**Mini folding camera quadcopter: product brief**

**Who and why**
- First-time pilots aged 14 and up want a drone that rides in a pocket and shows live video on their phone. Rigid minis snap propellers in the bag.

**In use**
- Folded, propellers on: within 65 × 65 × 35 mm. Open, over the propellers: within 110 mm square.
- Ready to fly: 35 g at most.
- Supply 3.7 V nominal, the pack voltage our buyers already have cleared for shipping. Average draw in lively flight 9 W, for 0.07 h (about 4 minutes).
- At half charge, thrust of at least 1.4 times the weight.
- Arms stay open in flight and fold with one finger.
- The pilot can tell nose from tail in dim light.
- Indoors and in calm air; lands on hard floors.

**Knocks and safety**
- A finger leaning 10 N on an arm's motor end, at either end of its travel.
- A 10 N knock straight down on a motor end.
- A blocked propeller stops the motors by itself.

**Charging and repair**
- Charges from the Micro-USB lead in the box (socket mouth 6.9 × 1.85 mm) within 90 minutes.
- A broken propeller is replaced without tools, and its correct corner is marked.

**Making it**
- 200,000 a year.
- Works cost: 9 US dollars, without handset and lead.
- We mould and paint small plastic parts. Our tool room builds open-and-shut tools only, without slides. The assembly line works by hand and has no wet gluing or welding.

**Design reasoning**

**What the numbers ask for**

I start with energy. 9 W for 0.07 h is 0.63 Wh, or 170 mAh at 3.7 V. A 220 mAh pouch cell holds 0.81 Wh, so the flight uses 77% of it. That cell is 7 × 15 × 25 mm and weighs 5.8 g. It is the heaviest single item, so it lies flat and low in the middle of the body.

For lift I plan on 26 g, but adding up my estimates part by part gives nearer 29 g, so I size for 29 g. Each rotor then hovers at 0.071 N. The power put into the air falls as the propeller grows, so I want a large propeller, as long as it still folds into 65 mm.

**Folding four propellers into 65 mm**

The first question is which way the arms fold. Hinged downward, a propeller stands on edge about 33.6 mm from the middle, along the diagonal. With its blades level, the tips reach (33.6 + 21.3) × 0.707 = 38.8 mm sideways, which makes a 78 mm square. With the blades upright it is 42.6 mm tall. At a slant that fits the width, it hangs too far below the body for the height. So the arms swing flat, about upright pivots.

The second question is whether left and right should mirror each other. With mirrored arms, two pods end up on the same side of the body with their axes 5.6 mm apart, and each pod is 8.3 mm wide. So all four arms fold anticlockwise, one to each side. This also makes them one design, with two arm tools instead of four, which the 9 dollar aim wants.

The pivots sit 23.8 mm from the centre, the arms are 15.5 mm long and they swing 110° from radial. Open, neighbouring motors are 55.6 mm apart, so 42.6 mm propellers pass with 13 mm between tip circles. The tips come to 18 mm from the centre, outside the dome's 16.8 mm brow. Folded, with the blades turned along the body's sides, each propeller clears the next by more than 2 mm.

**Motors and propellers**

Brushless motors would need four speed controllers, and gearing adds wheels and shafts. For cost I take brushed coreless motors, 6 × 15 mm, with the propeller pressed straight on the 0.8 mm shaft. I estimate that a propeller lifts 11.3 g at 25,500 rpm and takes 0.5 mN·m. The motor stalls at 1.2 mN·m and runs free at 65,000 rpm, so on a straight line it gives 1.2 × (1 − 25.5/65) = 0.73 mN·m at that speed. That is with a full 3.7 V at the motor. At full throttle, 4.9 A through the 0.15 ohm of cell, plug and switch leaves 2.97 V and 0.49 mN·m, so my thrust estimate has no torque to spare. Its own two bushes carry the rotor.

The propellers are moulded in PP, which bends before it breaks. Three flats in the bore grip the shaft, and a propeller should still pull off by hand. One raised bar marks the clockwise blade and two the anticlockwise, and the same bars stand under each corner of the body.

**A knuckle that also closes the body**

Each arm ends in a barrel 9.9 mm across and 7 mm high, held between a lug of the upper shell and a lug of the lower shell. An acetal pin runs from the upper lug through the barrel into a spigot on the lower lug, and a 1.4 × 5 screw from below draws it down. Separate screws for the shells would add fasteners and bosses. Here four screws hold both the arms and the body. The pin bottoms in its socket and so limits how far the screw can draw the lugs together. The barrel keeps its 0.3 mm of end play, less 0.1 mm at most where a pin is short.

A 10 N push at the pod is 155 N·mm about the pivot. The open stop is the end of a shroud round the barrel, at a mean radius of 5.55 mm, so it takes 28 N. On the 0.9 × 1.8 mm that the arm's lower half meets, that is 17 MPa on average, against a yield of about 40 MPa for ABS; the shroud's end is drafted, so its lower part touches first, and the peak there is still to be worked out. Folded, the arm's side lies against a flat on the body. A 10 N knock down on the pod presses the barrel's edges on the lugs with about 21 N below and 11 N above.

To hold the arm I put an acetal C-spring inside the barrel, pegged to the lower lug. Two cams in the barrel work on its two legs, one at each end of travel. I aim for 12 mN·m, which is 0.8 N at the pod. The most that a stalled motor can twist the arm is 1.2 mN·m, a tenth of that. A ball and coil spring would be two tiny parts to place by hand in every knuckle.

**Wires through a turning joint**

Two 0.5 mm wires leave each motor's cap, rise in a duct beside the pod and run through the hollow arm. In the barrel they curl round a 5.2 mm sleeve, which keeps them off the pin, in a ring 1.35 mm wide. They leave through a 130° slot, enough for the 110° swing, and enter the body behind the shroud. Hence the arm is two halves split at mid-height: the wires are laid in before it is shut. A peg and a sprung loop join the halves, since there is no glue or welding.

**Stacking the body**

The cell sits in a box sunk into the belly. A foam frame, squeezed from 2 to 1.3 mm, holds it under the flight board and leaves a window for swelling. The flight board rests on ribs 1 mm above the shells' seam. The WiFi board stands 3.5 mm above it on two spacers, and two screws clamp both boards. The camera looks out through the seam, so its opening is half in each shell and needs no slide. The switch and charging ports open to the seam for the same reason.

The cell's plug has two 4 A contacts for each pole, against about 4.9 A at full throttle. A transistor does the switching, because the small slide switch carries only 50 mA. A shunt lets the controller see a blocked propeller. Four clear pipes are meant to carry green light in front and red behind down through the belly.

**Processes**

At 200,000 a year every plastic part is injection moulded, with about 1° of draft on the shells' main walls and no undercut that needs a slide. Shells and arms are ABS, painted silver with the bearing faces masked. Pins and springs are acetal, which slides well on ABS and flexes repeatedly. Feet are TPE, light pipes clear PC and spacers PA6. The foam pads are die-cut and self-adhesive. The boards are FR4. Motors, cell, camera, connectors, switch and screws are bought.

**Building and opening it**

Light pipes and springs are pressed into the lower shell, then come cell, pad, flight board and spacers. Each arm is closed round its foot, motor and wires and set over its spring. The plugs go in, then the WiFi board, the camera and its pad. No wire runs to the upper shell, so it simply drops on. The pins are pushed in and stay put while the body is turned over for its screws. Propellers go on last. For service, four screws come out and the upper shell pulls off with the pins. Once the WiFi board is off its two screws, each arm unplugs as a unit.

**Check against the brief**

- Folded size: met, 55.5 × 55.5 × 31 mm of 65 × 65 × 35, with the blades turned along the sides.
- Open size: met, 98.2 mm square of 110.
- Mass: 26 g planned, 29 g by the part estimates; to be weighed.
- 3.7 V, 9 W, 0.07 h: the cell's energy covers it; draw and flying time to be tested.
- Thrust: estimated 45 g at half charge, 1.55 times 29 g; to be tested.
- Arms hold open and fold by finger: to be tested.
- 10 N on the stops: 17 MPa at the open stop; both ends to be tested.
- 10 N knock: to be tested.
- Blocked propeller: the shunt is there; firmware to be tested.
- Nose and tail lights: light pipes fitted; lamp colours and visibility to be tested.
- Hard floors: soft feet fitted; landings to be tested.
- Live video, indoor flight: camera and WiFi board fitted; picture, range and handling to be tested.
- Charging: socket met. 220 mAh at 280 mA is 0.8 h, and the taper at the end adds to it; to be timed.
- Propeller change: corner marks met; pull-off force to be tested.
- Volume: the plastic parts are designed for moulding; the tools are still to be planned and the line's rate is to be tested.
- Tooling and assembly limits: met, with open-and-shut tools and no wet glue or welding.
- Cost: not costed; parts, moulding and labour must be priced against the 9 dollars before release. One arm design, brushed direct drive and pins that close the body serve it.

I accept some weak spots. The end play lets a pod tilt about 0.5 mm up or down from level. The blades must be turned by hand before folding. The rear left arm covers the charging socket when folded, so it is swung out to charge. One hazard stays open: there is no fuse beyond the cell's own 10 A protection circuit. Before release I must work out whether that trips before a shorted motor lead overheats, or else add a fuse.

design.py (build123d, millimetres) builds the pieces and their assembly, and ends with product, the parts list, where each made piece names the folder of its shop programs. Its other words: bodies: what moves as one, the first standing still; joins: how the copies of a body hold; joints: a tree, each at 0 in the pose drawn; holds_by: the pair that keeps a setting, or hand, or load; flexible: thin and springy; stops: copies that meet at the end of a range; cables: drawn only; order: each copy with the way it comes from, and how far; show: about six seconds of the product at work; bends: pressed aside as the other moves; yearly: how many are made in a year; spec: the ratings, loads, sizes and flows of such a product; drives: what moves each axis; tools: tool points with their payload; balances: it walks, flies, swims or balances. Part 1 of 2:

FILE: design.py
"""Palm-sized camera quadcopter with four swing-in arms. The nose points to -y.

Shells, arms, pins, feet and propellers are drawn about their own upright axis, at their heights above the floor.
"""
from functools import cache
from math import copysign, cos, degrees, hypot, radians, sin, sqrt, tan

from build123d import *


UP = (Align.CENTER, Align.CENTER, Align.MIN)
DRAFT = 1
SLOPE = tan(radians(DRAFT))
WALL = 1.0
LEAD_IN = 0.3

# Skeleton
PIVOT_R = 23.8
ARM_LENGTH = 15.5
FOLD_RANGE = 110  # from radial to folded, anticlockwise
CW, CCW = -1, 1
CORNERS = {  # bearing of the pivot, fold angle, bearing of the blades, hand
    "front left": (315, 46, 6, CW),
    "rear left": (45, 41, 94, CCW),
    "rear right": (135, 42, -1, CW),
    "front right": (225, 46, 89, CCW),
}

# Body
BODY_R = 19
ROOM_R = 17.75
SEAM_Z = 18
SEAM_R = RIM_R = BODY_R - 0.05  # drafted both ways from the lugs
EAVE_Z = 22
RIM_Z = 23.7
DOME_Z = 30.5
BROW_R, BROW_Z = 16.8, 25.9
BAND_W, BAND_RISE, BAND_FLANK, BAND_R = 9, 0.5, 32, 29
SIDE_LEDGES = [(114, 0.7, 0.1), (72, 1.0, 0.4)]  # degrees wide, drop at the brow, drop at the rim
END_LEDGE_ANGLE, END_LEDGE_R, END_LEDGE_Z = 30, 17.7, 24.5
WAIST, WAIST_R = 14.5, 27
BELLY_Z, BELLY_HALF, BELLY_EDGE = 11.1, 17, 0.5
BOX_Z, BOX_W = 9.7, 18.4
VENTS, VENT_SIZE = [(-8.6, 5.8), (-8.4, 7.8)], (2.4, 0.8)
EAVE_NOTCH_BEARING, EAVE_NOTCH = -25.5, (1.6, 0.9)
LENS_HOLE_D = 5.8

# Knuckle
TOP_LUG_R, TOP_LUG_ROOT, TOP_LUG_Z0, TOP_LUG_Z1 = 5.2, 8, 20.4, 23
LOW_LUG_R, LOW_LUG_Z = 5.9, 13.1
SHROUD_R, POCKET_R, SHROUD_BLEND = 6, 5.1, 1.3
STOP_ANGLE, STOP_H = 40, 3.6
BARREL_R, END_PLAY = 4.95, 0.15
BARREL_Z0, BARREL_Z1 = LOW_LUG_Z + END_PLAY, TOP_LUG_Z0 - END_PLAY
HEAD_D, HEAD_H, HEAD_RECESS_D = 7, 1, 7.8
KEY_W, KEY_BITE, KEY_Z = 2, 0.7, 23.4
PIN_D1, PIN_D2, PIN_Z0, PIN_STEP_Z, PIN_PLAY = 3.4, 3, 13.3, 19.2, 0.2
PIN_FIT, PIN_FLATS = 0.08, 12  # its seat holds it while the body is turned over to be screwed shut
SPIGOT_D, SPIGOT_Z = 4.6, 14.8
BARREL_BORE_R, DECK_Z = 3.95, 16.4
SLEEVE_D, SLEEVE_GAP = 5.2, 0.1  # keeps the leads off the pin
SLOT_ANGLES = (74, 204)  # the leads' way out of the barrel
WINDOW_Y, WINDOW_W = -0.8, 3.4  # their way into the body

# Detent
SPRING_R, SPRING_ROOM_R, SPRING_OFFSET, SPRING_H, HEEL_X = 3.55, 2.7, 0.3, 3.15, 2
SPRING_PEG_R, SPRING_PEG_ANGLE, SPRING_PEG_D, SPRING_PEG_H, SPRING_PEG_FIT = 3, 27, 1, 1.1, 0.03
BUMP_R, BUMP_ANGLE, BUMP_PLAY = 0.55, 115, 0.03
CAM_R, CAM_LEAD_IN = 3.55, 0.25
CAM_SEAT, CAM_FLANK, CAM_RAMP = 4, 5, 28  # degrees of turn

# Arm
ARM_SEAM_Z, ARM_W, ARM_H, ARM_ROUND, ARM_WALL = 17.4, 7.2, 5.6, 2.5, 1
CEILING_Z = BARREL_Z1 - ARM_WALL
STOP_Y = ARM_W / 2 + 0.02
POD_R, POD_KNEE_Z, POD_TIP_R, POD_TIP_Z = 4.15, 9, 2.7, 4.2
COLLAR_R, COLLAR_Z, COLLAR_HOLE_D = 3.95, 25, 3.4
PORT_W, PORT_Z, PORT_RING_R, PORT_FILLET = 3.1, 20.8, 2.9, 1.2
DUCT_W, DUCT_WAY, DUCT_REACH, DUCT_Z = 3.8, 1.5, 5.8, 7.2
LOOP_ANGLE, LOOP_WINDOW, LOOP_T, LOOP_Z1, LOOP_GAP = 68, 40, 0.9, 20, 0.05  # degrees round the pod, outside and inside its legs
LOOP_Z0, LOOP_ROOT_Z = 14, 15.4
BARB_ANGLE, BARB_Z, BARB_H, BARB_PLAY = 34, 19, 0.3, 0.05
PEG_AT, PEG_D, PEG_H, PEG_FIT = (7.2, -1.5), 1.2, 1.5, 0.1
FOOT_D, FOOT_COLLAR_D, FOOT_STEM_D, FOOT_SQUEEZE = 1.6, 3.4, 2, 0.35

# Coreless motor 0615
MOTOR_D, MOTOR_L, MOTOR_Z = 6, 15, 8.9
MOTOR_FIT, MOTOR_RELIEF, LEDGE_PLAY = 0.03, 0.14, 0.15
SHAFT_D, SHAFT_OUT = 0.8, 5
SHAFT_FIT, SHAFT_RELIEF = 0.08, 0.08

# Propeller
PROP_R, HUB_D, HUB_Z0, HUB_Z1, HUB_ROUND, HUB_VENT_D = 21.3, 4, 25.7, 30, 1.5, 0.5
BLADE_EDGE, BLADE_CAMBER = 0.25, 0.3  # a shallow camber keeps the slow air on the blade's back
BLADE_PLAN = [(1, 1.5, -1.6), (5, 2.4, -2.8), (9, 3.0, -3.4), (13, 3.4, -3.7), (17, 3.1, -3.4), (20, 1.9, -2.1)]  # radius, leading edge, trailing edge
BLADE_TWIST = [  # radius, height, pitch angle, half width of the face, thickness
    (0.5, 27.2, 30, 2.1, 1), (6, 27.2, 22, 3.3, 0.9), (11.5, 27.3, 17, 3.9, 0.9), (17, 27.4, 14, 3.8, 0.9), (22.5, 27.4, 12, 3, 0.85)]
MARKS = {CW: 1, CCW: 2}
MARK, MARK_PITCH, MARK_H, MARK_R = (0.5, 1.8), 1.1, 0.15, 4.3

# Tapping screw 1.4 x 5
SCREW_D, SCREW_L, SCREW_HEAD_D, SCREW_HEAD_H = 1.4, 5, 2.7, 1.16
PILOT_D, SCREW_HOLE_D, SCREW_RECESS_D, SCREW_SEAT_Z = 1.1, 1.6, 3.1, 12.3

# Battery, camera and their ribs
CELL, CELL_Y, CELL_Z = (15, 25, 7), 3.1, BOX_Z + WALL
TERRACE, TERRACE_H = 2.5, 4  # the protection circuit, folded on the pouch's seal
BAY_W, BAY_RIB_Y, BAY_RIB_Z = 16.2, 12.4, 16.2
PAD, PAD_WINDOW, PAD_T, PAD_ROUND = (14, 24), (8, 18), 2, 1
CAMERA_PAD, CAMERA_PAD_T, CAMERA_PAD_SEAT = (6, 3.2), 1.5, 1
CAMERA_W, CAMERA_BACK, CAMERA_DEPTH, CAMERA_FRONT, CAMERA_BARREL_D = 6.5, -14, 2.8, -18.8, 5.6
CAMERA_TOP, CAMERA_PAD_Y = SEAM_Z + CAMERA_W / 2, CAMERA_BACK - CAMERA_PAD[1] / 2 + 0.1
RIB_T, CHEEK_T, CRADLE_PLAY = 1.1, 1.25, 0.05

# Boards, and the ribs that carry the lower one and locate the dome
BOARD_T, BOARD_Z, BOARD_GAP, BOARD_CORNER_R = 0.8, 19, 0.35, 7.5
BOARD_TOP = BOARD_Z + BOARD_T
NOSE_NOTCH_W, NOSE_NOTCH_Y = 9.4, -10.6
TAIL_RIBS, NOSE_RIBS, WAIST_RIB_Y, LIP_PLAY = (-5, 0, 5), (-6.5, 6.5), 8.3, 0.08
POST_X, POST_D, POST_PLAY, SPACER_D = 11, 2.8, 0.2, 4.4
POSTS = [(-POST_X, 0), (POST_X, 0)]
WIFI, WIFI_Z, WIFI_CORNER, WIFI_EARS = (21, 21), 23.3, 1.5, (26, 5)
WIFI_TOP = WIFI_Z + BOARD_T

# Light pipes
LAMPS = [(10.7, -10.2), (10.7, 10.2), (-10.7, 10.2), (-10.7, -10.2)]
PIPE_D, PIPE_FIT, PIPE_COLLAR_D, PIPE_TOP = 2, 0.07, 3, 18.2

# Sockets as x, y and the bearing that their mouth faces
MOTOR_SOCKETS = {"front left": (10.7, -5.2, 270), "rear left": (10.7, 5.2, 90), "rear right": (-10.7, 5.2, 90), "front right": (-10.7, -5.2, 270)}
BATTERY_SOCKET, LINK_SOCKET = (0, -7.2, 270), (4.8, 5.7, 90)
WIFI_SOCKET, RIBBON_SOCKET = (5.7, 3.5, 90), (0, -6.2, 270)
SWITCH_AT, SWITCH_BEARING, SWITCH_KNOB, SWITCH_TRAVEL, SWITCH_PORT = 14.6, 108, 4, 1.5, (4, 3.4)
CHARGER_SOCKET, CHARGER_PORT = (5, 14.4, 78), (8.2, 4.7)
AERIAL, WIFI_AERIAL = (-9, 9.4), (-9, 4.7)
PLUG_PITCH, PLUG_BACK, PLUG_WIRE_Z, PLUG_FIT = 1.2, 2.9, 0.9, 0.04  # Molex Pico-EZmate
POWER_PITCH, POWER_SOCKET = 1.7, (11.8, 5, 1.8)  # Hirose DF65, five ways

# Leads
LEAD_D, LEAD_BEND, LEAD_Z = 0.5, 1.6, 18.4
BOW_OUT, BOW_IN, BOW_Z = 5.4, 2.8, 24.3  # the motor leads' slack: ahead of the plug, toward the middle, height
CELL_LEAD_D, CELL_LEAD_BEND, RIBBON_T, AERIAL_D, AERIAL_BEND = 0.8, 2.5, 0.15, 0.4, 1.5
CELL_PAD_SHIFT, CELL_BOW = 2.7, 1.5  # the cell's leads start to one side of their contacts, and bow out to the other


def polar(r, angle):
    return r * cos(radians(angle)), r * sin(radians(angle))


SPRING_PEGS = [polar(SPRING_PEG_R, side * SPRING_PEG_ANGLE) for side in (-1, 1)]
SWITCH_SPOT = (*polar(SWITCH_AT, SWITCH_BEARING), SWITCH_BEARING)


def pivots(z=0):
    """The four pivots at height z, each with x pointing away from the body."""
    return Locations(*[Rot(0, 0, bearing) * Pos(PIVOT_R, 0, z) for bearing, *_ in CORNERS.values()])


def waist_cones(more=0):
    """The drafted hollows in the body's two sides."""
    with BuildPart() as cones:
        with Locations((WAIST + WAIST_R, 0, BOX_Z), (-WAIST - WAIST_R, 0, BOX_Z)):
            Cone(WAIST_R + more + (SEAM_Z - BOX_Z) * SLOPE, WAIST_R + more - (DOME_Z - SEAM_Z) * SLOPE, DOME_Z - BOX_Z, align=UP, rotation=(0, 0, 90))
    return cones.part


def crown(top, r, z):
    """Points of an arc that is level on the axis at top and falls to z at r."""
    radius = (r ** 2 + (top - z) ** 2) / (2 * (top - z))
    return (0, top), (r / 2, top - radius + sqrt(radius ** 2 - r ** 2 / 4)), (r, z)


def turned(*points):
    """A solid of revolution about z, from the corners (r, z) of its section."""
    with BuildPart() as solid:
        with BuildSketch(Plane.XZ):
            Polygon(*points, align=None)
        revolve(axis=Axis.Z)
    return solid.part


def pilot(depth):
    """The cored hole for a tapping screw, with its lead-in."""
    return turned((0, 0), (SCREW_D / 2, 0), (PILOT_D / 2, 0.2), (PILOT_D / 2, depth), (0, depth))


def peg(d, length):
    """A peg that points down, with its lead-in."""
    return turned((0, 0), (d / 2 - 0.2, 0), (d / 2, LEAD_IN), (d / 2, length), (0, length))


def three_flats(d, fit, relief):
    """The plan of a bore that clears a shaft, with three narrow flats that grip it."""
    with BuildSketch() as plan:
        Circle((d + relief) / 2)
        RegularPolygon((d - fit) / 2, 3, major_radius=False, mode=Mode.INTERSECT)
    return plan.sketch


def crush_socket(d, fit, depth, flats=6):
    """A hole under z = 0 whose flats grip a round peg, with its lead-in."""
    with BuildPart() as hole:
        with BuildSketch():
            RegularPolygon((d - fit) / 2, flats, major_radius=False)
        extrude(amount=-depth)
        with Locations((0, 0, -LEAD_IN)):
            Cone(d / 2 - 0.2, d / 2 + 0.1, LEAD_IN, align=UP)
    return hole.part


def marks(hand):
    """The bars that tell a propeller's hand."""
    with BuildSketch() as plan:
        with Locations((MARK_R, 0)):
            with GridLocations(MARK_PITCH, 0, MARKS[hand], 1):
                Rectangle(*MARK)
    return plan.sketch


def tapered(plan, z0, z1, draft=DRAFT):
    """A plan at z0, carried up or down to z1 and narrowing by the draft."""
    with BuildPart() as solid:
        for face in plan.faces():
            extrude(Pos(0, 0, z0) * face, amount=abs(z1 - z0), taper=draft)
        if z1 < z0:
            mirror(about=Plane.XY.offset(z0), mode=Mode.REPLACE)
    return solid.part


def upright(bearing, x=0):
    """The upright plane through an axis at x, in which a section runs outward at that bearing."""
    return Plane((x, 0, 0), x_dir=(*polar(1, bearing), 0), z_dir=(*polar(1, bearing - 90), 0))


def ledge(bearing, angle, inner, outer):
    """What is cut from the dome's edge for a ledge that falls from inner to outer (r, z)."""
    beyond = (2 * outer[0] - inner[0], 2 * outer[1] - inner[1])
    with BuildPart() as cut:
        with BuildSketch(upright(bearing - angle / 2)):
            Polygon(inner, beyond, (beyond[0], DOME_Z), (inner[0], DOME_Z), align=None)
        revolve(axis=Axis.Z, revolution_arc=angle)
    return cut.part


@cache
def dome_room():
    """All that is hollow under the dome."""
    with BuildPart() as room:
        with BuildSketch(Plane.XZ):
            with BuildLine():
                ceiling = ThreePointArc(*crown(DOME_Z - WALL, 14.5, 26.1))
                Polyline(ceiling @ 1, (16.3, 23.8), (ROOM_R - 0.08, 22.9), (ROOM_R, SEAM_Z), (0, SEAM_Z), ceiling @ 0)
            make_face()
        revolve(axis=Axis.Z)
    return room.part


def stop_flats(z):
    """What is cut, from the seam to z, for the flats that the barrels pass and the folded arms come up against."""
    with BuildSketch() as plan:
        with pivots():
            with Locations(Rot(0, 0, FOLD_RANGE) * Pos(8, 0)):
                Rectangle(12, 2 * STOP_Y)
            with Locations((-POCKET_R + 0.05, 0)):
                Rectangle(3, 3.6, align=(Align.MIN, Align.MIN))
    return tapered(plan.sketch, SEAM_Z, z)


def shroud_plan(more=0):
    """The wall round the clockwise side of each barrel; its radial end is the stop of the open arm."""
    with BuildSketch() as plan:
        with pivots():
            Circle(SHROUD_R + 3 * more)
        with pivots():
            end = degrees((more - 0.02) / SHROUD_R) - STOP_ANGLE
            Polygon(polar(9, end), (7, 7), (-7, 7), (-7, -1), (0, -1), polar(2, end), align=None, mode=Mode.SUBTRACT)
    return plan.sketch


def gusset(*points):
    with BuildPart() as brace:
        with BuildSketch(upright(90 - STOP_ANGLE).offset(POCKET_R - 0.6)):
            Polygon(*points, align=None)
        extrude(amount=2, dir=(*polar(1, -STOP_ANGLE), 0))
    return brace.part


def webs(z):
    """Fills the corners where the wall runs on into a shroud, from the seam to z."""
    with BuildSketch() as plan:
        with Locations((16.3, 10.6), (-16.3, -10.6)):
            Rectangle(3, 3.4)
        with Locations((10.2, 1.5 - BELLY_HALF), (-10.2, BELLY_HALF - 1.5)):
            Rectangle(4.6, 3)
    return tapered(plan.sketch, SEAM_Z, z)


def facing(x, y, bearing, z=0):
    """A place whose -y points at that bearing."""
    return Pos(x, y, z) * Rot(0, 0, bearing + 90)


def port_plan(less=0):
    """The ways through the rear wall for the switch's knob and the charging plug."""
    with BuildSketch() as plan:
        for spot, (width, _) in ((SWITCH_SPOT, SWITCH_PORT), (CHARGER_SOCKET, CHARGER_PORT)):
            with Locations(facing(*spot)):
                Rectangle(width - less, 5, align=(Align.CENTER, Align.MAX))
    return plan.sketch


def wall_openings():
    """What is cut from the upper shell for the two ports, and for the notch in the left eave."""
    with BuildPart() as openings:
        for plan, (_, height) in zip(port_plan().faces().sort_by(Axis.X), (SWITCH_PORT, CHARGER_PORT)):
            add(tapered(plan, SEAM_Z, SEAM_Z + height))
        with BuildSketch(facing(*polar(BODY_R - 0.5, EAVE_NOTCH_BEARING), EAVE_NOTCH_BEARING, EAVE_Z)):
            Rectangle(EAVE_NOTCH[0], 2)
        extrude(amount=EAVE_NOTCH[1], taper=3 * DRAFT)
    return openings.part


@cache
def make_upper_shell():
    band_z = DOME_Z + BAND_RISE
    with BuildPart() as band:
        with BuildSketch(Plane.XZ):
            with BuildLine():
                top = ThreePointArc((-BAND_W / 2, band_z - 0.35), (0, band_z), (BAND_W / 2, band_z - 0.35))
                foot_x, foot_z = BAND_W / 2 + 3, band_z - 0.35 - 3 * tan(radians(BAND_FLANK))
                Polyline(top @ 1, (foot_x, foot_z), (-foot_x, foot_z), top @ 0)
            make_face()
        revolve(axis=Axis((0, 0, band_z - BAND_R), (1, 0, 0)))
        with Locations((0, 0, BROW_Z - 0.5)):
            Cylinder(BROW_R - 0.3, 8, align=UP, mode=Mode.INTERSECT)
    with BuildPart() as sides:
        add(dome_room())
        with Locations((0, 0, SEAM_Z)):
            Box(3 * BODY_R, 3 * BODY_R, EAVE_Z - SEAM_Z, align=UP)
        add(waist_cones(), mode=Mode.INTERSECT)
    with BuildPart() as shrouds:
        with BuildSketch(Plane.XY.offset(SEAM_Z)):
            add(shroud_plan())
        extrude(amount=TOP_LUG_Z0 + SHROUD_BLEND - SEAM_Z)
        with pivots(TOP_LUG_Z0):
            add(gusset((-0.3, -1.1), (1.4, 0), (1.4, SHROUD_BLEND), (-0.3, SHROUD_BLEND)))
            add(turned((SHROUD_R, -2), (SHROUD_R + 1, -2), (SHROUD_R + 1, SHROUD_BLEND), (TOP_LUG_R - 0.1, SHROUD_BLEND), (SHROUD_R, 0)), mode=Mode.SUBTRACT)
    with BuildSketch() as vents:
        with Locations(*VENTS):
            SlotOverall(*VENT_SIZE)
    with BuildSketch() as bridge:
        with Locations((0, CAMERA_PAD_Y)):
            Rectangle(CAMERA_W + 1, RIB_T)
    with BuildPart() as room:
        add(dome_room())
        add(waist_cones(WALL), mode=Mode.SUBTRACT)
        add(tapered(bridge.sketch, BROW_Z + 1, CAMERA_TOP + CAMERA_PAD_SEAT), mode=Mode.SUBTRACT)  # presses the camera's pad
    with BuildPart() as shell:
        with BuildSketch(Plane.XZ):
            with BuildLine():
                dome = ThreePointArc(*crown(DOME_Z, BROW_R, BROW_Z))
                TangentArc(dome @ 1, (RIM_R, RIM_Z), tangent=dome % 1)
                Polyline((RIM_R, RIM_Z), (BODY_R, TOP_LUG_Z0), (SEAM_R, SEAM_Z), (0, SEAM_Z), dome @ 0)
            make_face()
        revolve(axis=Axis.Z)
        add(band.part)
        for bearing in (0, 180):
            for angle, brow_drop, rim_drop in SIDE_LEDGES:
                add(ledge(bearing, angle, (BROW_R - 0.1, BROW_Z - brow_drop), (BODY_R, RIM_Z - rim_drop)), mode=Mode.SUBTRACT)
            add(ledge(bearing + 90, END_LEDGE_ANGLE, (END_LEDGE_R, END_LEDGE_Z), (BODY_R, RIM_Z - 0.1)), mode=Mode.SUBTRACT)
        add(webs(TOP_LUG_Z0))
        add(sides.part, mode=Mode.SUBTRACT)
        add(stop_flats(EAVE_Z), mode=Mode.SUBTRACT)
        # Shrouds, lugs and the keys of the pivot pins
        add(shrouds.part)
        with pivots(SEAM_Z):
            Cylinder(POCKET_R, TOP_LUG_Z0 - SEAM_Z, align=UP, mode=Mode.SUBTRACT)
        with BuildSketch(Plane.XY.offset(TOP_LUG_Z0)):
            with pivots():
                Circle(TOP_LUG_R)
                Polygon((-5.6, -TOP_LUG_ROOT / 2), polar(TOP_LUG_R, -104), polar(TOP_LUG_R, 104), (-5.6, TOP_LUG_ROOT / 2), align=None)
        extrude(amount=TOP_LUG_Z1 - TOP_LUG_Z0)
        with pivots(TOP_LUG_Z1 - HEAD_H):
            Cylinder(HEAD_RECESS_D / 2, HEAD_H, align=UP, mode=Mode.SUBTRACT)
            with Locations((-HEAD_D / 2 + KEY_BITE, 0, 0)):
                Box(2.8, KEY_W, KEY_Z - TOP_LUG_Z1 + HEAD_H, align=(Align.MAX, Align.CENTER, Align.MIN))
            CounterSinkHole((PIN_D1 + PIN_PLAY / 2) / 2, PIN_D1 / 2 + LEAD_IN, 2, 90)
        add(room.part, mode=Mode.SUBTRACT)
        add(tapered(vents.sketch, DOME_Z - WALL, BROW_Z + 0.5), mode=Mode.SUBTRACT)
        with Locations((0, -BODY_R, SEAM_Z)):
            Cylinder(LENS_HOLE_D / 2, 4, rotation=(90, 0, 0), mode=Mode.SUBTRACT)
        # Windows for the motor leads, ports of the switch and the charging socket
        with pivots(SEAM_Z):
            with Locations((-5.5, WINDOW_Y, 0)):
                Box(3, WINDOW_W, TOP_LUG_Z0 - SEAM_Z, align=UP, mode=Mode.SUBTRACT)
        add(wall_openings(), mode=Mode.SUBTRACT)
    return shell.part


@cache
def lower_drum():
    """The round nose and tail, and the waist between them, from the lugs up to the seam."""
    with BuildPart() as drum:
        with Locations((0, 0, LOW_LUG_Z)):
            Cone(SEAM_R - (SEAM_Z - LOW_LUG_Z) * SLOPE, SEAM_R, SEAM_Z - LOW_LUG_Z, align=UP)
        add(webs(LOW_LUG_Z))
        add(waist_cones(), mode=Mode.SUBTRACT)
    return drum.part


@cache
def lower_hull():
    """The lower shell's outside, with belly and lugs carried up to the seam."""
    with BuildSketch() as belly:
        Rectangle(2 * BELLY_HALF, 2 * BELLY_HALF)
    with BuildSketch() as box:
        Rectangle(BOX_W, 2 * BELLY_HALF)
    with BuildPart() as hull:
        add(tapered(belly.sketch, SEAM_Z, BELLY_Z))
        add(waist_cones(), mode=Mode.SUBTRACT)
        fillet(hull.edges().group_by(Axis.Z)[0].filter_by(GeomType.CIRCLE), BELLY_EDGE)
        with pivots(BELLY_Z):
            add(turned((0, 0), (LOW_LUG_R - BELLY_EDGE, 0), (LOW_LUG_R, BELLY_EDGE), (SHROUD_R, SEAM_Z - BELLY_Z), (0, SEAM_Z - BELLY_Z)))
        add(tapered(box.sketch, SEAM_Z, BOX_Z))
        add(lower_drum())
    return hull.part


def lip_room():
    """The room that ribs may take above the seam: just inside the upper shell's wall, and chamfered to lead it on."""
    with BuildPart() as room:
        r = ROOM_R - LIP_PLAY
        add(turned((0, SEAM_Z), (r, SEAM_Z), (r - 0.01, SEAM_Z + 0.4), (r - LEAD_IN, BOARD_Z), (0, BOARD_Z)))
        with GridLocations(2 * (WAIST + WAIST_R), 0, 2, 1):
            r = WAIST_R + WALL + LIP_PLAY
            add(Rot(0, 0, 90) * turned((0, SEAM_Z), (r, SEAM_Z), (r + 0.01, SEAM_Z + 0.4), (r + LEAD_IN, BOARD_Z), (0, BOARD_Z)), mode=Mode.SUBTRACT)
    return room.part


def camera_cradle():
    """Walls beside and behind the camera with a lead-in, and the rib that it stands on"""
    with BuildSketch() as pocket:
        with Locations((0, CAMERA_BACK + CRADLE_PLAY)):
            Rectangle(CAMERA_W + 2 * CRADLE_PLAY, CAMERA_DEPTH + 2 * CRADLE_PLAY, align=(Align.CENTER, Align.MAX))
    with BuildSketch() as walls:
        with Locations((0, CAMERA_BACK + CRADLE_PLAY + CHEEK_T)):
            Rectangle(CAMERA_W + 2 * (CRADLE_PLAY + CHEEK_T), 6, align=(Align.CENTER, Align.MAX))
    with BuildSketch() as slot:
        with Locations((0, CAMERA_BACK - 1)):
            Rectangle(CAMERA_BARREL_D, 6, align=(Align.CENTER, Align.MAX))
    with BuildPart() as cradle:
        add(tapered(walls.sketch, CELL_Z, SEAM_Z))
        for plan in (pocket, slot):
            add(tapered(plan.sketch, CELL_Z, SEAM_Z, -DRAFT), mode=Mode.SUBTRACT)
        add(tapered(pocket.sketch, SEAM_Z - 1, SEAM_Z, -22), mode=Mode.SUBTRACT)
        with BuildSketch(Plane.XY.offset(CELL_Z)):
            with Locations((0, CAMERA_BACK - 2)):
                Rectangle(RIB_T, 5)
        extrude(amount=SEAM_Z - CAMERA_W / 2 - CELL_Z, taper=DRAFT / 2)
    return cradle.part


@cache
def make_lower_shell():
    floor, post_top = BELLY_Z + WALL, WIFI_Z - 0.2
    with BuildSketch() as bay_ribs:  # beside the battery
        with GridLocations(BAY_W + 8.2, 2 * BAY_RIB_Y, 2, 2):
            Rectangle(8, RIB_T)
    with BuildSketch() as rib_plan:  # under the flight board
        with Locations(*POSTS):
            Rectangle(RIB_T, SPACER_D + 0.4)
            Rectangle(2 * POST_X - BAY_W - 0.2, RIB_T)
        with GridLocations(2 * WAIST, 2 * WAIST_RIB_Y, 2, 2):
            Rectangle(3, RIB_T)
        with Locations(*[(x, BELLY_HALF + 0.5) for x in TAIL_RIBS], *[(x, 0.4 - BELLY_HALF) for x in NOSE_RIBS]):
            Rectangle(RIB_T, 3)
    ribs = tapered(rib_plan.sketch, CELL_Z, BOARD_Z, DRAFT * 0.6)
    with BuildPart() as lips:
        add(ribs)
        add(lip_room(), mode=Mode.INTERSECT)
    with BuildPart() as sills:  # fill the ports up to the board
        add(tapered(port_plan(4 * LIP_PLAY), SEAM_Z, BOARD_Z, 3 * DRAFT))
        add(turned((ROOM_R, SEAM_Z), (BODY_R - 0.3, SEAM_Z), (BODY_R - 0.32, BOARD_Z), (ROOM_R + 0.02, BOARD_Z)), mode=Mode.INTERSECT)
    with BuildSketch() as belly:
        Rectangle(2 * BODY_R, 2 * (BELLY_HALF - WALL))
    with BuildSketch() as bay:
        Rectangle(BAY_W, 2 * (BELLY_HALF - WALL))
    with BuildPart() as room:
        add(tapered(belly.sketch, LOW_LUG_Z + WALL, floor))
        with Locations((0, 0, LOW_LUG_Z + WALL)):
            Box(2 * BODY_R, 2 * BODY_R, SEAM_Z, align=UP)
        with Locations((0, 0, floor)):
            Cone(ROOM_R - (SEAM_Z - floor) * SLOPE, ROOM_R, SEAM_Z - floor, align=UP, mode=Mode.INTERSECT)
        add(waist_cones(WALL), mode=Mode.SUBTRACT)
        add(tapered(bay.sketch, LOW_LUG_Z + WALL, CELL_Z))
        add(tapered(bay_ribs.sketch, floor, BAY_RIB_Z), mode=Mode.SUBTRACT)
        add(ribs, mode=Mode.SUBTRACT)
        add(camera_cradle(), mode=Mode.SUBTRACT)
    with BuildPart() as standing:
        add(lower_drum())
        add(stop_flats(LOW_LUG_Z), mode=Mode.SUBTRACT)
    with BuildPart() as above_lugs:
        with Locations((0, 0, LOW_LUG_Z)):
            Box(4 * BODY_R, 4 * BODY_R, SEAM_Z, align=UP)
        add(standing.part, mode=Mode.SUBTRACT)
        add(tapered(shroud_plan((ARM_SEAM_Z - STOP_H / 2 - LOW_LUG_Z) * SLOPE), LOW_LUG_Z, SEAM_Z), mode=Mode.SUBTRACT)
        with pivots(LOW_LUG_Z):
            add(gusset((-0.3, 0), (1.2, 0), (-0.3, 1.5)), mode=Mode.SUBTRACT)
            Cone(POCKET_R - (SEAM_Z - LOW_LUG_Z) * SLOPE, POCKET_R, SEAM_Z - LOW_LUG_Z, align=UP)
    with BuildPart() as shell:
        add(lower_hull())
        add(above_lugs.part, mode=Mode.SUBTRACT)
        add(room.part, mode=Mode.SUBTRACT)
        with Locations((0, -BODY_R, SEAM_Z)):
            Cylinder(LENS_HOLE_D / 2, 4, rotation=(90, 0, 0), mode=Mode.SUBTRACT)
        add(lips.part)
        add(sills.part)
        # Spigots that seat the pins, sockets of the springs' pegs, screw recesses, marks of the hands
        with pivots(LOW_LUG_Z):
            Cylinder(SPIGOT_D / 2, SPIGOT_Z - LOW_LUG_Z, align=UP)
            with Locations(*SPRING_PEGS):
                add(crush_socket(SPRING_PEG_D, SPRING_PEG_FIT, SPRING_PEG_H + 0.1), mode=Mode.SUBTRACT)
        with pivots(SPIGOT_Z):
            add(crush_socket(PIN_D2, PIN_FIT, SPIGOT_Z - PIN_Z0, PIN_FLATS), mode=Mode.SUBTRACT)
        with pivots(BELLY_Z):
            Cylinder(SCREW_RECESS_D / 2, SCREW_SEAT_Z - BELLY_Z, align=UP, mode=Mode.SUBTRACT)
            Cylinder(SCREW_HOLE_D / 2, PIN_Z0 - BELLY_Z, align=UP, mode=Mode.SUBTRACT)
        for corner, (*_, hand) in CORNERS.items():
            extrude(pivot_place(corner) * Pos(0, 0, BELLY_Z) * Rot(0, 0, 180) * marks(hand), amount=-MARK_H)
        # Posts of the two boards, seats of the light pipes
        with Locations(*[(x, y, floor) for x, y in POSTS]):
            Cone(POST_D / 2 + (post_top - floor) * SLOPE * 0.6, POST_D / 2, post_top - floor, align=UP)
        with Locations(*[Pos(x, y, post_top) * Rot(180, 0, 0) for x, y in POSTS]):
            add(pilot(SCREW_L), mode=Mode.SUBTRACT)
        with Locations(*[(x, y, floor) for x, y in LAMPS]):
            add(crush_socket(PIPE_D, PIPE_FIT, WALL), mode=Mode.SUBTRACT)
    return shell.part


def beam(inset, x0, x1, side):
    """The upper (side 1) or lower (-1) half of the oval arm."""
    with BuildPart() as half:
        with BuildSketch(Plane.YZ.offset(x0)):
            with Locations((0, ARM_SEAM_Z)):
                RectangleRounded(ARM_W - 2 * inset, ARM_H - 2 * inset, ARM_ROUND - inset)
        extrude(amount=x1 - x0)
        split(bisect_by=Plane.XY.offset(ARM_SEAM_Z), keep=Keep.TOP if side > 0 else Keep.BOTTOM)
    return half.part


def stopped_beam(side):
    with BuildPart() as half:
        add(beam(0, 0, ARM_LENGTH, side))
        with BuildSketch(Plane.XY.offset(ARM_SEAM_Z)):
            Polygon(polar(BARREL_R - 0.4, -STOP_ANGLE), polar(SHROUD_R, -STOP_ANGLE), (7.5, 0.7 - ARM_W / 2), align=None)
        extrude(amount=STOP_H / 2, dir=(0, 0, side))
        with BuildSketch(Plane.XY.offset(ARM_SEAM_Z)):
            Polygon((0, 0), (0, -9), polar(9, -STOP_ANGLE), align=None)
        extrude(amount=ARM_H, both=True, mode=Mode.SUBTRACT)
    return half.part


def round_pod(angle, *points):
    """A section (r, z) swept through that angle round the pod's outer side."""
    with BuildPart() as solid:
        with BuildSketch(upright(-angle / 2, ARM_LENGTH)):
            Polygon(*points, align=None)
        revolve(axis=Axis((ARM_LENGTH, 0, 0), (0, 0, 1)), revolution_arc=angle)
    return solid.part


def motor_seat():
    """The drafted bore whose three parallel flats grip the can, with its lead-in."""
    r, depth = (MOTOR_D + MOTOR_RELIEF) / 2, MOTOR_Z + MOTOR_L - ARM_SEAM_Z
    with BuildPart() as seat:
        with BuildSketch(Plane.XY.offset(ARM_SEAM_Z)):
            RegularPolygon((MOTOR_D - MOTOR_FIT) / 2, 3, major_radius=False)
        extrude(amount=depth)
        with Locations((0, 0, ARM_SEAM_Z)):
            Cone(r + depth * SLOPE * 0.6, r, depth, align=UP, mode=Mode.INTERSECT)
            Cone(MOTOR_D / 2 + 0.22, MOTOR_D / 2 - 0.07, 0.7, align=UP)
    return Pos(ARM_LENGTH, 0, 0) * seat.part


@cache
def make_arm_top():
    with BuildPart() as port:
        with BuildSketch(Plane.YZ) as window:
            Polygon((-PORT_W / 2, PORT_Z), (PORT_W / 2, PORT_Z), (PORT_W / 2 + 0.2, PORT_Z + 5), (-PORT_W / 2 - 0.2, PORT_Z + 5), align=None)
            fillet(window.vertices().group_by(Axis.Y)[0], PORT_FILLET)
        extrude(amount=POD_R + 0.5)
        Cylinder(PORT_RING_R, 2 * COLLAR_Z, align=UP, mode=Mode.SUBTRACT)
    with BuildPart() as channel:
        add(beam(ARM_WALL, 0, ARM_LENGTH - POD_R - 0.05, 1))
        with BuildSketch(Plane.XY.offset(ARM_SEAM_Z)):  # boss of the peg, and a rib behind the shoulder
            with Locations(PEG_AT):
                Circle(PEG_D / 2 + 0.5)
            with Locations((PEG_AT[0] + 0.6, PEG_AT[1] - 0.4)):
                Rectangle(6, 1, align=(Align.MAX, Align.MAX))
        extrude(amount=2, mode=Mode.SUBTRACT)
    with BuildPart() as arm:
        with Locations((0, 0, ARM_SEAM_Z)):
            Cylinder(BARREL_R, BARREL_Z1 - ARM_SEAM_Z, align=UP)
        add(stopped_beam(1))
        with Locations((ARM_LENGTH, 0, ARM_SEAM_Z)):
            Cone(POD_R, COLLAR_R, COLLAR_Z - ARM_SEAM_Z, align=UP)
        fillet(arm.edges().sort_by(Axis.Z)[-1], 0.5)
        # Barb for the latch loop
        add(round_pod(BARB_ANGLE, (POD_R - 0.3, ARM_SEAM_Z), (POD_R + 0.05, ARM_SEAM_Z), (POD_R + BARB_H, BARB_Z - 0.3), (POD_R + BARB_H, BARB_Z), (POD_R - 0.3, BARB_Z)))
        # Seat of the 6 mm motor can, and four ports
        add(motor_seat(), mode=Mode.SUBTRACT)
        with Locations((ARM_LENGTH, 0, ARM_SEAM_Z)):
            Cylinder(COLLAR_HOLE_D / 2, COLLAR_Z, align=UP, mode=Mode.SUBTRACT)
        with Locations((ARM_LENGTH, 0, 0)):
            with PolarLocations(0, 4, 45):
                add(port.part, mode=Mode.SUBTRACT)
        # Way of the leads, bearing, peg
        add(channel.part, mode=Mode.SUBTRACT)
        with Locations((0, 0, ARM_SEAM_Z)):
            Cylinder(BARREL_BORE_R, CEILING_Z - ARM_SEAM_Z, align=UP, mode=Mode.SUBTRACT)
        with Locations((0, 0, BARREL_Z1)):
            CounterSinkHole((PIN_D1 + PIN_PLAY) / 2, (PIN_D1 + PIN_PLAY) / 2 + LEAD_IN, 2, 90)
        with BuildSketch(upright(SLOT_ANGLES[0])):
            Polygon((3, ARM_SEAM_Z), (6, ARM_SEAM_Z), (6, CEILING_Z), (3, CEILING_Z), align=None)
        revolve(axis=Axis.Z, revolution_arc=SLOT_ANGLES[1] - SLOT_ANGLES[0], mode=Mode.SUBTRACT)
        with Locations((*PEG_AT, ARM_SEAM_Z - PEG_H)):
            add(peg(PEG_D, PEG_H))
    return arm.part


def leg_reliefs():
    """Two notches in the pod's rim, hidden behind the legs of the latch loop, so that these bend over their whole length"""
    r = POD_R + LOOP_GAP
    section = (r / 2, LOOP_ROOT_Z), (r, LOOP_ROOT_Z), (r, LOOP_Z1), (r / 2, LOOP_Z1)
    with BuildPart() as reliefs:
        add(round_pod(LOOP_ANGLE, *section))
        add(round_pod(LOOP_WINDOW, *section), mode=Mode.SUBTRACT)
    return reliefs.part


def detent_cams():
    """The plan of the two cams in the barrel. At each stop one bump of the spring rests on a cam's steep flank; a long flat leads it back."""
    with BuildSketch() as plan:
        for seat, side in ((BUMP_ANGLE, -1), (-BUMP_ANGLE - FOLD_RANGE, 1)):
            crest = seat + side * CAM_SEAT
            foot, end = crest - side * CAM_FLANK, crest + side * CAM_RAMP
            corners = [polar(CAM_R, crest), polar(BARREL_BORE_R + 0.01, end), polar(BARREL_R, end), polar(BARREL_R, foot), polar(BARREL_BORE_R + 0.01, foot)]
            Polygon(*corners[::-side], align=None)
    return plan.sketch


@cache
def make_arm_bottom():
    knee_r = POD_R - (ARM_SEAM_Z - POD_KNEE_Z) * SLOPE
    foot_seat, ledge_z = POD_TIP_Z + WALL, MOTOR_Z - LEDGE_PLAY
    loop_r, bearing_r = POD_R + LOOP_GAP, (PIN_D2 + PIN_PLAY) / 2
    with BuildSketch() as duct:
        with Locations((ARM_LENGTH - DUCT_REACH, 0)):
            RectangleRounded(5, DUCT_W, 0.8, align=(Align.MIN, Align.CENTER))
    with BuildSketch() as way:
        with Locations((ARM_LENGTH - DUCT_REACH + ARM_WALL, 0)):
            Rectangle(4, DUCT_WAY, align=(Align.MIN, Align.CENTER))
    with BuildPart() as loop:
        add(round_pod(LOOP_ANGLE, (POD_R - 0.3, LOOP_Z0 - 0.4), (loop_r + LOOP_T, LOOP_ROOT_Z), (loop_r + LOOP_T, LOOP_Z1), (loop_r + 0.2, LOOP_Z1), (loop_r, LOOP_Z1 - 0.35),
                      (loop_r, LOOP_ROOT_Z), (POD_R - 0.3, LOOP_ROOT_Z)))
        add(round_pod(LOOP_WINDOW, (1, 0), (2 * POD_R, 0), (2 * POD_R, BARB_Z + BARB_PLAY), (1, BARB_Z + BARB_PLAY)), mode=Mode.SUBTRACT)
    with BuildPart() as spring_room:
        with BuildSketch(Plane.XY.offset(BARREL_Z0)):
            Circle(BARREL_BORE_R)
            add(detent_cams(), mode=Mode.SUBTRACT)
        extrude(amount=DECK_Z - BARREL_Z0)
        with Locations((0, 0, BARREL_Z0)):
            Cone(BARREL_BORE_R + CAM_LEAD_IN, CAM_R - 0.1, 1, align=UP)
    with BuildPart() as arm:
        with Locations((0, 0, BARREL_Z0)):
            Cone(BARREL_R - 0.05, BARREL_R, ARM_SEAM_Z - BARREL_Z0, align=UP)
        add(stopped_beam(-1))
        with Locations((ARM_LENGTH, 0, 0)):
            add(turned((0, POD_TIP_Z), (POD_TIP_R, POD_TIP_Z), (knee_r, POD_KNEE_Z), (POD_R, ARM_SEAM_Z), (0, ARM_SEAM_Z)))
        fillet(arm.edges().sort_by(Axis.Z)[0], 0.6)
        add(tapered(duct.sketch, ARM_SEAM_Z, DUCT_Z))
        add(leg_reliefs(), mode=Mode.SUBTRACT)
        add(loop.part)
        # Motor pocket with its ledge and lead-in, seat of the foot, ways of the leads
        with Locations((ARM_LENGTH, 0, 0)):
            add(turned((0, POD_TIP_Z), (FOOT_D / 2 + 0.05, POD_TIP_Z), (FOOT_D / 2 + 0.05, foot_seat), (FOOT_COLLAR_D / 2 + 0.2, foot_seat), (2.5, ledge_z),
                       (MOTOR_D / 2 + 0.05, ledge_z), (POD_R - ARM_WALL, ARM_SEAM_Z - 0.5), (POD_R - ARM_WALL + 0.15, ARM_SEAM_Z), (0, ARM_SEAM_Z)), mode=Mode.SUBTRACT)
        add(beam(ARM_WALL, BARREL_R, ARM_LENGTH - POD_R - 0.05, -1), mode=Mode.SUBTRACT)
        add(tapered(way.sketch, ARM_SEAM_Z, DUCT_Z + ARM_WALL), mode=Mode.SUBTRACT)
        # Hexagonal crush socket of the peg, pocket of the detent spring, sleeve and bearing of the pin
        with BuildPart(mode=Mode.ADD):
            with Locations((*PEG_AT, ARM_SEAM_Z - ARM_H / 2)):
                Cylinder(PEG_D / 2 + 0.9, ARM_H / 2, align=UP)
            add(beam(ARM_WALL / 2, 0, ARM_LENGTH, -1), mode=Mode.INTERSECT)
        with Locations((*PEG_AT, ARM_SEAM_Z)):
            add(crush_socket(PEG_D, PEG_FIT, PEG_H + 0.15), mode=Mode.SUBTRACT)
        add(spring_room.part, mode=Mode.SUBTRACT)
        with Locations((0, 0, ARM_SEAM_Z)):
            Cylinder(SLEEVE_D / 2, CEILING_Z - SLEEVE_GAP - ARM_SEAM_Z, align=UP)
        with Locations((0, 0, CEILING_Z - SLEEVE_GAP)):
            CounterSinkHole(bearing_r, bearing_r + LEAD_IN, 3, 90)
    return arm.part


@cache
def make_pivot_pin():
    """Its length under the head is held 0.1 short at most and never long, so that the screw closes the shells' seam."""
    head_z = TOP_LUG_Z1 - HEAD_H
    with BuildPart() as pin:
        add(turned((0, PIN_Z0), (PIN_D2 / 2 - LEAD_IN, PIN_Z0), (PIN_D2 / 2, PIN_Z0 + 0.4), (PIN_D2 / 2, PIN_STEP_Z - 0.2), (PIN_D1 / 2, PIN_STEP_Z + 0.1), (PIN_D1 / 2, head_z),
                   (HEAD_D / 2, head_z), (HEAD_D / 2, TOP_LUG_Z1), (0, TOP_LUG_Z1)))
        chamfer(pin.edges().sort_by(Axis.Z)[-1], 0.15)
        with Locations((-HEAD_D / 2 + KEY_BITE + 0.05, 0, head_z)):
            Box(2, KEY_W + 0.1, HEAD_H, align=(Align.MAX, Align.CENTER, Align.MIN), mode=Mode.SUBTRACT)
        with Locations((0, 0, PIN_Z0)):
            add(pilot(head_z - PIN_Z0 - 0.2), mode=Mode.SUBTRACT)
    return pin.part


@cache
def make_detent_spring():
    """Two tapering legs on a heel that is pegged to the lower lug, drawn free. One holds the arm open and the other folded,
    and each is drawn off its cam away from the heel, so that it gives way and cannot wedge. Between the cams the arm swings freely"""
    with BuildPart() as spring:
        with BuildSketch(Plane.XY.offset(LOW_LUG_Z)):
            Circle(SPRING_R)
            with Locations((-SPRING_OFFSET, 0)):
                Circle(SPRING_ROOM_R, mode=Mode.SUBTRACT)
            Polygon((0, 0), polar(12, BUMP_ANGLE), polar(12, -BUMP_ANGLE), align=None, mode=Mode.SUBTRACT)
            with Locations(*[polar(BARREL_BORE_R - BUMP_PLAY - BUMP_R, side * BUMP_ANGLE) for side in (-1, 1)]):
                Circle(BUMP_R)
        extrude(amount=SPRING_H)
        # Only the heel stands on the lug
        with Locations((HEEL_X, 0, LOW_LUG_Z)):
            Box(2 * BARREL_R, 2 * BARREL_R, END_PLAY, align=(Align.MAX, Align.CENTER, Align.MIN), mode=Mode.SUBTRACT)
        with Locations(*[(x, y, LOW_LUG_Z - SPRING_PEG_H) for x, y in SPRING_PEGS]):
            add(peg(SPRING_PEG_D, SPRING_PEG_H))
    return spring.part


@cache
def make_foot():
    """A peg with a collar; its stem is squeezed under the motor's cap."""
    seat, top = POD_TIP_Z + WALL, MOTOR_Z + FOOT_SQUEEZE
    with BuildPart() as foot:
        add(turned((0, 0), (FOOT_D / 2 - 0.05, 0), (FOOT_D / 2, seat), (FOOT_COLLAR_D / 2, seat), (FOOT_COLLAR_D / 2, seat + WALL),
                   (FOOT_STEM_D / 2, seat + WALL), (FOOT_STEM_D / 2 - 0.05, top), (0, top)))
        fillet(foot.edges().sort_by(Axis.Z)[0], 0.5)
    return foot.part


def blade_line(row, hand, lift):
    """Three points across the blade's face at one row, from the trailing to the leading edge; lift 1 is its back, -1 its underside."""
    r, z, angle, half, thickness = row
    rise = half * tan(radians(angle))
    return [(r, -hand * half, z - rise + lift * BLADE_EDGE / 2), (r, 0, z + BLADE_CAMBER * half / 4 + lift * thickness / 2), (r, hand * half, z + rise + lift * BLADE_EDGE / 2)]


def propeller(hand):
    with BuildPart() as blade:
        sections = []
        for row in BLADE_TWIST:
            with BuildLine() as outline:
                back, under = ThreePointArc(*blade_line(row, hand, 1)), ThreePointArc(*blade_line(row, hand, -1))
                Line(back @ 0, under @ 0)
                Line(back @ 1, under @ 1)
            sections.append(Face(outline.wire()))
        loft(sections)
        with BuildSketch(Plane.XY.offset(HUB_Z0 - 1)):
            with BuildLine():
                edge = Spline(*[(r, hand * trailing) for r, _, trailing in BLADE_PLAN], (PROP_R, 0), *[(r, hand * leading) for r, leading, _ in BLADE_PLAN[::-1]])
                Line(edge @ 1, edge @ 0)
            make_face()
        extrude(amount=6, dir=(0, 0, 1), mode=Mode.INTERSECT)
    with BuildPart() as bars:
        add(Pos(0, 0, MARK_H) * blade.part)
        extrude(marks(hand), amount=HUB_Z1, mode=Mode.INTERSECT)
    with BuildPart() as prop:
        with Locations((0, 0, HUB_Z0)):
            Cylinder(HUB_D / 2, HUB_Z1 - HUB_Z0, align=UP, rotation=(0, 0, 90))
        fillet(prop.edges().sort_by(Axis.Z)[-1], HUB_ROUND)
        with PolarLocations(0, 2):
            add(blade.part)
            add(bars.part)
        # Three flats crush on the motor's 0.8 mm shaft, whose end sets the hub's height
        with BuildSketch(Plane.XY.offset(HUB_Z0)):
            add(three_flats(SHAFT_D, SHAFT_FIT, SHAFT_RELIEF))
        extrude(amount=MOTOR_Z + MOTOR_L + SHAFT_OUT - HUB_Z0, mode=Mode.SUBTRACT)
        with Locations((0, 0, HUB_Z0)):
            Cylinder(HUB_VENT_D / 2, HUB_Z1 - HUB_Z0, align=UP, mode=Mode.SUBTRACT)
            Cone(SHAFT_D / 2 + 0.3, SHAFT_D / 2 - 0.1, 0.4, align=UP, mode=Mode.SUBTRACT)
    return prop.part


@cache
def make_propeller_cw():
    return propeller(CW)


@cache
def make_propeller_ccw():
    return propeller(CCW)


@cache
def make_motor_stator():
    """Can, end cap, bearing tube, two bushes and the magnet."""
    r, bush = MOTOR_D / 2, SHAFT_D / 2 + 0.02
    with BuildPart() as stator:
        add(turned((0, 0), (r, 0), (r, MOTOR_L), (bush, MOTOR_L), (bush, 13.6), (0.7, 13.6), (0.7, 5.8), (bush, 5.8), (bush, 4.4), (2.0, 4.4), (2.0, 12.8),
                   (1.0, 12.8), (1.0, 14.6), (2.7, 14.6), (2.7, 1.2), (1.2, 1.2), (1.2, 0.7), (0, 0.7)))
        fillet(stator.edges().group_by(Axis.Z)[-1].sort_by(SortBy.LENGTH)[-1], 0.3)
    return stator.part


@cache
def make_motor_rotor():
    """Shaft, commutator and winding cup"""
    r, top = SHAFT_D / 2, MOTOR_L + SHAFT_OUT
    with BuildPart() as rotor:
        add(turned((0, 0.72), (r, 0.72), (r, 1.3), (0.8, 1.3), (0.8, 3.2), (2.55, 3.2), (2.55, 14), (2.15, 14), (2.15, 4.1), (r, 4.1), (r, top - 0.15), (r - 0.15, top), (0, top)))
    return rotor.part


@cache
def make_camera():
    """Sensor, holder and lens barrel; it looks along -y, and its origin is the middle of its back."""
    reach = CAMERA_BACK - CAMERA_FRONT
    with BuildPart() as camera:
        with BuildSketch(Plane.XZ):
            Rectangle(CAMERA_W, CAMERA_W)
        extrude(amount=CAMERA_DEPTH)
        with BuildSketch(Plane.XZ):
            Circle(CAMERA_BARREL_D / 2)
        extrude(amount=reach)
        chamfer(camera.edges().sort_by(Axis.Y)[0], 0.3)
        with Locations(Plane.XZ.offset(reach)):
            CounterSinkHole(0.9, 1.5, 1.3, 120)
        with BuildSketch(Plane.XZ.offset(reach)):  # seam of the lens's retaining ring
            Circle(2.2)
            Circle(1.9, mode=Mode.SUBTRACT)
        extrude(amount=-0.3, mode=Mode.SUBTRACT)
    return camera.part


@cache
def make_lens():
    with BuildPart() as lens:
        with BuildSketch(Plane.XZ.offset(CAMERA_BACK - CAMERA_FRONT - 1.3)):
            Circle(0.9)
        extrude(amount=0.9)
        fillet(lens.edges().sort_by(Axis.Y)[0], 0.4)
    return lens.part


@cache
def make_battery():
    """Pouch cell with its protection circuit and thermistor on the front end"""
    with BuildPart() as cell:
        Box(*CELL, align=UP)
        fillet(cell.edges().filter_by(Axis.Y), 1.5)
        chamfer(cell.faces().sort_by(Axis.Y)[0].edges() + cell.faces().sort_by(Axis.Y)[-1].edges(), 0.4)
        with Locations((0, -CELL[1] / 2, 0.5)):
            Box(CELL[0] - 2, TERRACE, TERRACE_H - 0.5, align=(Align.CENTER, Align.MAX, Align.MIN))
    return cell.part


@cache
def make_battery_pad():
    """A frame of self-adhesive foam, drawn free: it is squeezed by a third, and the pouch may swell into its window"""
    with BuildPart() as pad:
        with BuildSketch():
            RectangleRounded(*PAD, PAD_ROUND)
            RectangleRounded(*PAD_WINDOW, PAD_ROUND, mode=Mode.SUBTRACT)
        extrude(amount=PAD_T)
    return pad.part


@cache
def make_camera_pad():
    """Self-adhesive foam, drawn free: it is squeezed by a third"""
    with BuildPart() as pad:
        with BuildSketch():
            RectangleRounded(*CAMERA_PAD, PAD_ROUND)
        extrude(amount=CAMERA_PAD_T)
    return pad.part

@cache
def make_light_pipe():
    """Carries a lamp's light down through the belly to a round tip, which shows from the side as well"""
    floor, r = BELLY_Z + WALL, PIPE_D / 2
    with BuildPart() as pipe:
        add(turned((0, BOX_Z), (r, BOX_Z), (r, floor), (PIPE_COLLAR_D / 2, floor), (PIPE_COLLAR_D / 2, floor + WALL),
                   (r + (PIPE_TOP - floor - WALL) * SLOPE, floor + WALL), (r, PIPE_TOP), (0, PIPE_TOP)))
        fillet(pipe.edges().sort_by(Axis.Z)[0], 0.8)
    return pipe.part


@cache
def make_board_spacer():
    """A sleeve on each post, through which one screw clamps both boards"""
    with BuildPart() as spacer:
        with BuildSketch():
            Circle(SPACER_D / 2)
            Circle((POST_D + POST_PLAY) / 2, mode=Mode.SUBTRACT)
        extrude(amount=WIFI_Z - BOARD_TOP)
    return spacer.part


@cache
def make_flight_board():
    slot = POST_D + 1.5 * POST_PLAY
    with BuildPart() as board:
        with BuildSketch() as plan:
            Circle(ROOM_R - BOARD_GAP)
            with GridLocations(2 * (WAIST + WAIST_R), 0, 2, 1):
                Circle(WAIST_R + WALL + BOARD_GAP, mode=Mode.SUBTRACT)
            # Room for the motor leads, for the camera and the cell's leads, and for the posts
            with pivots():
                Circle(BOARD_CORNER_R, mode=Mode.SUBTRACT)
            with Locations((0, NOSE_NOTCH_Y)):
                RectangleRounded(NOSE_NOTCH_W, 9, 1, align=(Align.CENTER, Align.MAX), mode=Mode.SUBTRACT)
            with GridLocations(2 * (POST_X + 2), 0, 2, 1):
                SlotCenterToCenter(4, slot, mode=Mode.SUBTRACT)
            fillet(plan.vertices().group_by(Axis.Y)[0], 0.5)
        extrude(amount=BOARD_T)
    return board.part


@cache
def make_wifi_board():
    with BuildPart() as board:
        with BuildSketch() as plan:
            Rectangle(*WIFI)
            chamfer(plan.vertices(), WIFI_CORNER)
            RectangleRounded(*WIFI_EARS, 1)
            fillet([v for v in plan.vertices() if abs(abs(v.X) - WIFI[0] / 2) < 0.01 and abs(v.Y) < WIFI_EARS[1]], 1)
        extrude(amount=BOARD_T)
        with Locations(*POSTS):
            Hole(SCREW_HOLE_D / 2)
    return board.part


def plug_plan(ways, length, fit=0):
    """The outline of a Pico-EZmate plug, with its key on one side; the wires leave toward -y."""
    width = (ways + 0.5) * PLUG_PITCH
    with BuildSketch() as plan:
        with Locations((0, 1)):
            Rectangle(width, length, align=(Align.CENTER, Align.MAX))
        with Locations((0, -0.2)):
            Rectangle(width + 0.5 + fit, 1)
        with Locations((width / 2, 1)):
            Rectangle(0.8, 0.8, mode=Mode.SUBTRACT)
    return plan.sketch


def socket(ways):
    """Molex Pico-EZmate 78171: the plug goes in from above."""
    with BuildPart() as body:
        with Locations((0, -0.25, 0)):
            Box((ways + 1.5) * PLUG_PITCH, 4.5, 1.4, align=UP)
        with BuildSketch(Plane.XY.offset(0.25)):
            add(plug_plan(ways, 4))
        extrude(amount=2, mode=Mode.SUBTRACT)
    return body.part


def plug(ways):
    """Molex Pico-EZmate 78172, drawn where it sits in its socket."""
    with BuildPart() as body:
        with BuildSketch(Plane.XY.offset(0.25)):
            add(plug_plan(ways, 1 + PLUG_BACK, PLUG_FIT))
        extrude(amount=1.3)
    return body.part


@cache
def make_motor_socket():
    return socket(2)


@cache
def make_motor_plug():
    return plug(2)


def power_plug_plan(fit=0):
    """The outline of a DF65 plug, with its key on one side; the wires leave toward -y."""
    width, length = 5.4 * POWER_PITCH, POWER_SOCKET[1] - 0.8
    with BuildSketch() as plan:
        with Locations((0, -POWER_SOCKET[1] / 2)):
            Rectangle(width, length, align=(Align.CENTER, Align.MIN))
        Rectangle(width + 0.8 + fit, 1.2)
        with Locations((width / 2, length - POWER_SOCKET[1] / 2)):
            Rectangle(1.2, 1.2, mode=Mode.SUBTRACT)
    return plan.sketch


@cache
def make_battery_socket():
    """Hirose DF65: the plug goes in from above."""
    with BuildPart() as body:
        Box(*POWER_SOCKET, align=UP)
        with BuildSketch(Plane.XY.offset(0.2)):
            add(power_plug_plan())
        extrude(amount=2, mode=Mode.SUBTRACT)
    return body.part


@cache
def make_battery_plug():
    with BuildPart() as body:
        with BuildSketch(Plane.XY.offset(0.2)):
            add(power_plug_plan(PLUG_FIT))
        extrude(amount=POWER_SOCKET[2] - 0.2)
    return body.part


@cache
def make_link_socket():
    return socket(3)


@cache
def make_link_plug():
    return plug(3)


@cache
def make_charging_socket():
    """USB Micro-B receptacle: the mouth is 6.9 x 1.85 and 3.5 deep, round a tongue of 5 x 0.6."""
    with BuildPart() as body:
        with BuildSketch(Plane.XZ) as shell:
            Rectangle(7.5, 2.45, align=(Align.CENTER, Align.MIN))
            chamfer(shell.vertices().group_by(Axis.Y)[0], 0.9)
        extrude(amount=2.55, both=True)
        with BuildSketch(Plane.XZ.offset(2.55)) as mouth:
            with Locations((0, 0.3)):
                Rectangle(6.9, 1.85, align=(Align.CENTER, Align.MIN))
            chamfer(mouth.vertices().group_by(Axis.Y)[0], 0.75)
        extrude(amount=-3.5, mode=Mode.SUBTRACT)
        with Locations((0, -0.4, 1.55)):
            Box(5, 2.7, 0.6)
    return body.part


@cache
def make_ribbon_socket():
    """Flat-cable socket, 24 ways at 0.5 mm."""
    with BuildPart() as body:
        with Locations((0, -1.5, 0)):
            Box(17.4, 4.4, 2, align=UP)
        with Locations((0, -2.7, 0.7)):
            Box(12.6, 2.4, 0.4, align=UP, mode=Mode.SUBTRACT)
    return body.part


@cache
def make_switch_case():
    with BuildPart() as case:
        with Locations((0, -0.3, 0)):
            Box(6.7, 2.6, 1.4, align=UP)
        with Locations((0, -0.3, 0.25)):
            Box(3 + SWITCH_TRAVEL, 1.6, 0.9, align=UP, mode=Mode.SUBTRACT)
        with Locations((0, -1.3, 0.25)):
            Box(1.4 + SWITCH_TRAVEL, 1, 0.9, align=UP, mode=Mode.SUBTRACT)
    return case.part


@cache
def make_switch_slider():
    with BuildPart() as slider:
        with Locations((0, -0.3, 0.28)):
            Box(3, 1.54, 0.84, align=UP)
            Box(1.3, 1.3 + SWITCH_KNOB, 0.84, align=(Align.CENTER, Align.MAX, Align.MIN))
    return slider.part


@cache
def make_screw():
    r, head = SCREW_D / 2, SCREW_HEAD_D / 2
    with BuildPart() as screw:
        add(turned((0, -SCREW_L), (0.15, -SCREW_L), (r, 1.12 - SCREW_L), (r, 0), (head, 0), (head, 0.67), (0.95, SCREW_HEAD_H), (0, SCREW_HEAD_H)))
        with Locations((0, 0, SCREW_HEAD_H)):
            Box(1.5, 0.3, 1.2, mode=Mode.SUBTRACT)
            Box(0.3, 1.5, 1.2, mode=Mode.SUBTRACT)
    return screw.part


def on_flight_board(x, y, bearing):
    return facing(x, y, bearing, BOARD_TOP)


def on_wifi_board(x, y, bearing):
    return facing(x, y, bearing, WIFI_TOP)


def pivot_place(corner):
    return Rot(0, 0, CORNERS[corner][0]) * Pos(PIVOT_R, 0, 0)


def arm_place(corner):
    return pivot_place(corner) * Rot(0, 0, CORNERS[corner][1])


def pod_place(corner, z=0):
    return arm_place(corner) * Pos(ARM_LENGTH, 0, z)


def prop_place(corner):
    return Pos(pod_place(corner).position) * Rot(0, 0, CORNERS[corner][2])


def corners_of(hand):
    return [c for c, (*_, turns) in CORNERS.items() if turns == hand]


SWITCH_PLACE = on_flight_board(*SWITCH_SPOT)

if __name__ == "__main__":
    assembly = Compound(children=[
        Location() * make_lower_shell(),  # Lower shell-1
        Location() * make_upper_shell(),  # Upper shell-1
        *[pivot_place(c) * make_pivot_pin() for c in CORNERS],  # Pivot pin
        *[pivot_place(c) * make_detent_spring() for c in CORNERS],  # Detent spring
        *[arm_place(c) * make_arm_top() for c in CORNERS],  # Arm top
        *[arm_place(c) * make_arm_bottom() for c in CORNERS],  # Arm bottom
        *[pod_place(c) * make_foot() for c in CORNERS],  # Foot
        *[pod_place(c, MOTOR_Z) * make_motor_stator() for c in corners_of(CW)],  # CW motor stator
        *[pod_place(c, MOTOR_Z) * make_motor_rotor() for c in corners_of(CW)],  # CW motor rotor
        *[pod_place(c, MOTOR_Z) * make_motor_stator() for c in corners_of(CCW)],  # CCW motor stator
        *[pod_place(c, MOTOR_Z) * make_motor_rotor() for c in corners_of(CCW)],  # CCW motor rotor
        prop_place("front left") * make_propeller_cw(),  # Front propeller CW-1
        prop_place("rear left") * make_propeller_ccw(),  # Rear propeller CCW-1
        prop_place("rear right") * make_propeller_cw(),  # Rear propeller CW-1
        prop_place("front right") * make_propeller_ccw(),  # Front propeller CCW-1
        Pos(0, CAMERA_BACK, SEAM_Z) * make_camera(),  # Camera-1
        Pos(0, CAMERA_BACK, SEAM_Z) * make_lens(),  # Lens-1
        Pos(0, CELL_Y, CELL_Z) * make_battery(),  # Battery-1
        Pos(0, CELL_Y, CELL_Z + CELL[2]) * make_battery_pad(),  # Battery pad-1
        Pos(0, CAMERA_PAD_Y, CAMERA_TOP) * make_camera_pad(),  # Camera pad-1
        Pos(0, 0, BOARD_Z) * make_flight_board(),  # Flight board-1
        Pos(0, 0, WIFI_Z) * make_wifi_board(),  # WiFi board-1
        *[on_flight_board(*MOTOR_SOCKETS[c]) * make_motor_socket() for c in CORNERS],  # Motor socket
        *[on_flight_board(*MOTOR_SOCKETS[c]) * make_motor_plug() for c in CORNERS],  # Motor plug
        on_flight_board(*BATTERY_SOCKET) * make_battery_socket(),  # Battery socket-1
        on_flight_board(*BATTERY_SOCKET) * make_battery_plug(),  # Battery plug-1
        on_flight_board(*LINK_SOCKET) * make_link_socket(),  # Link socket-1
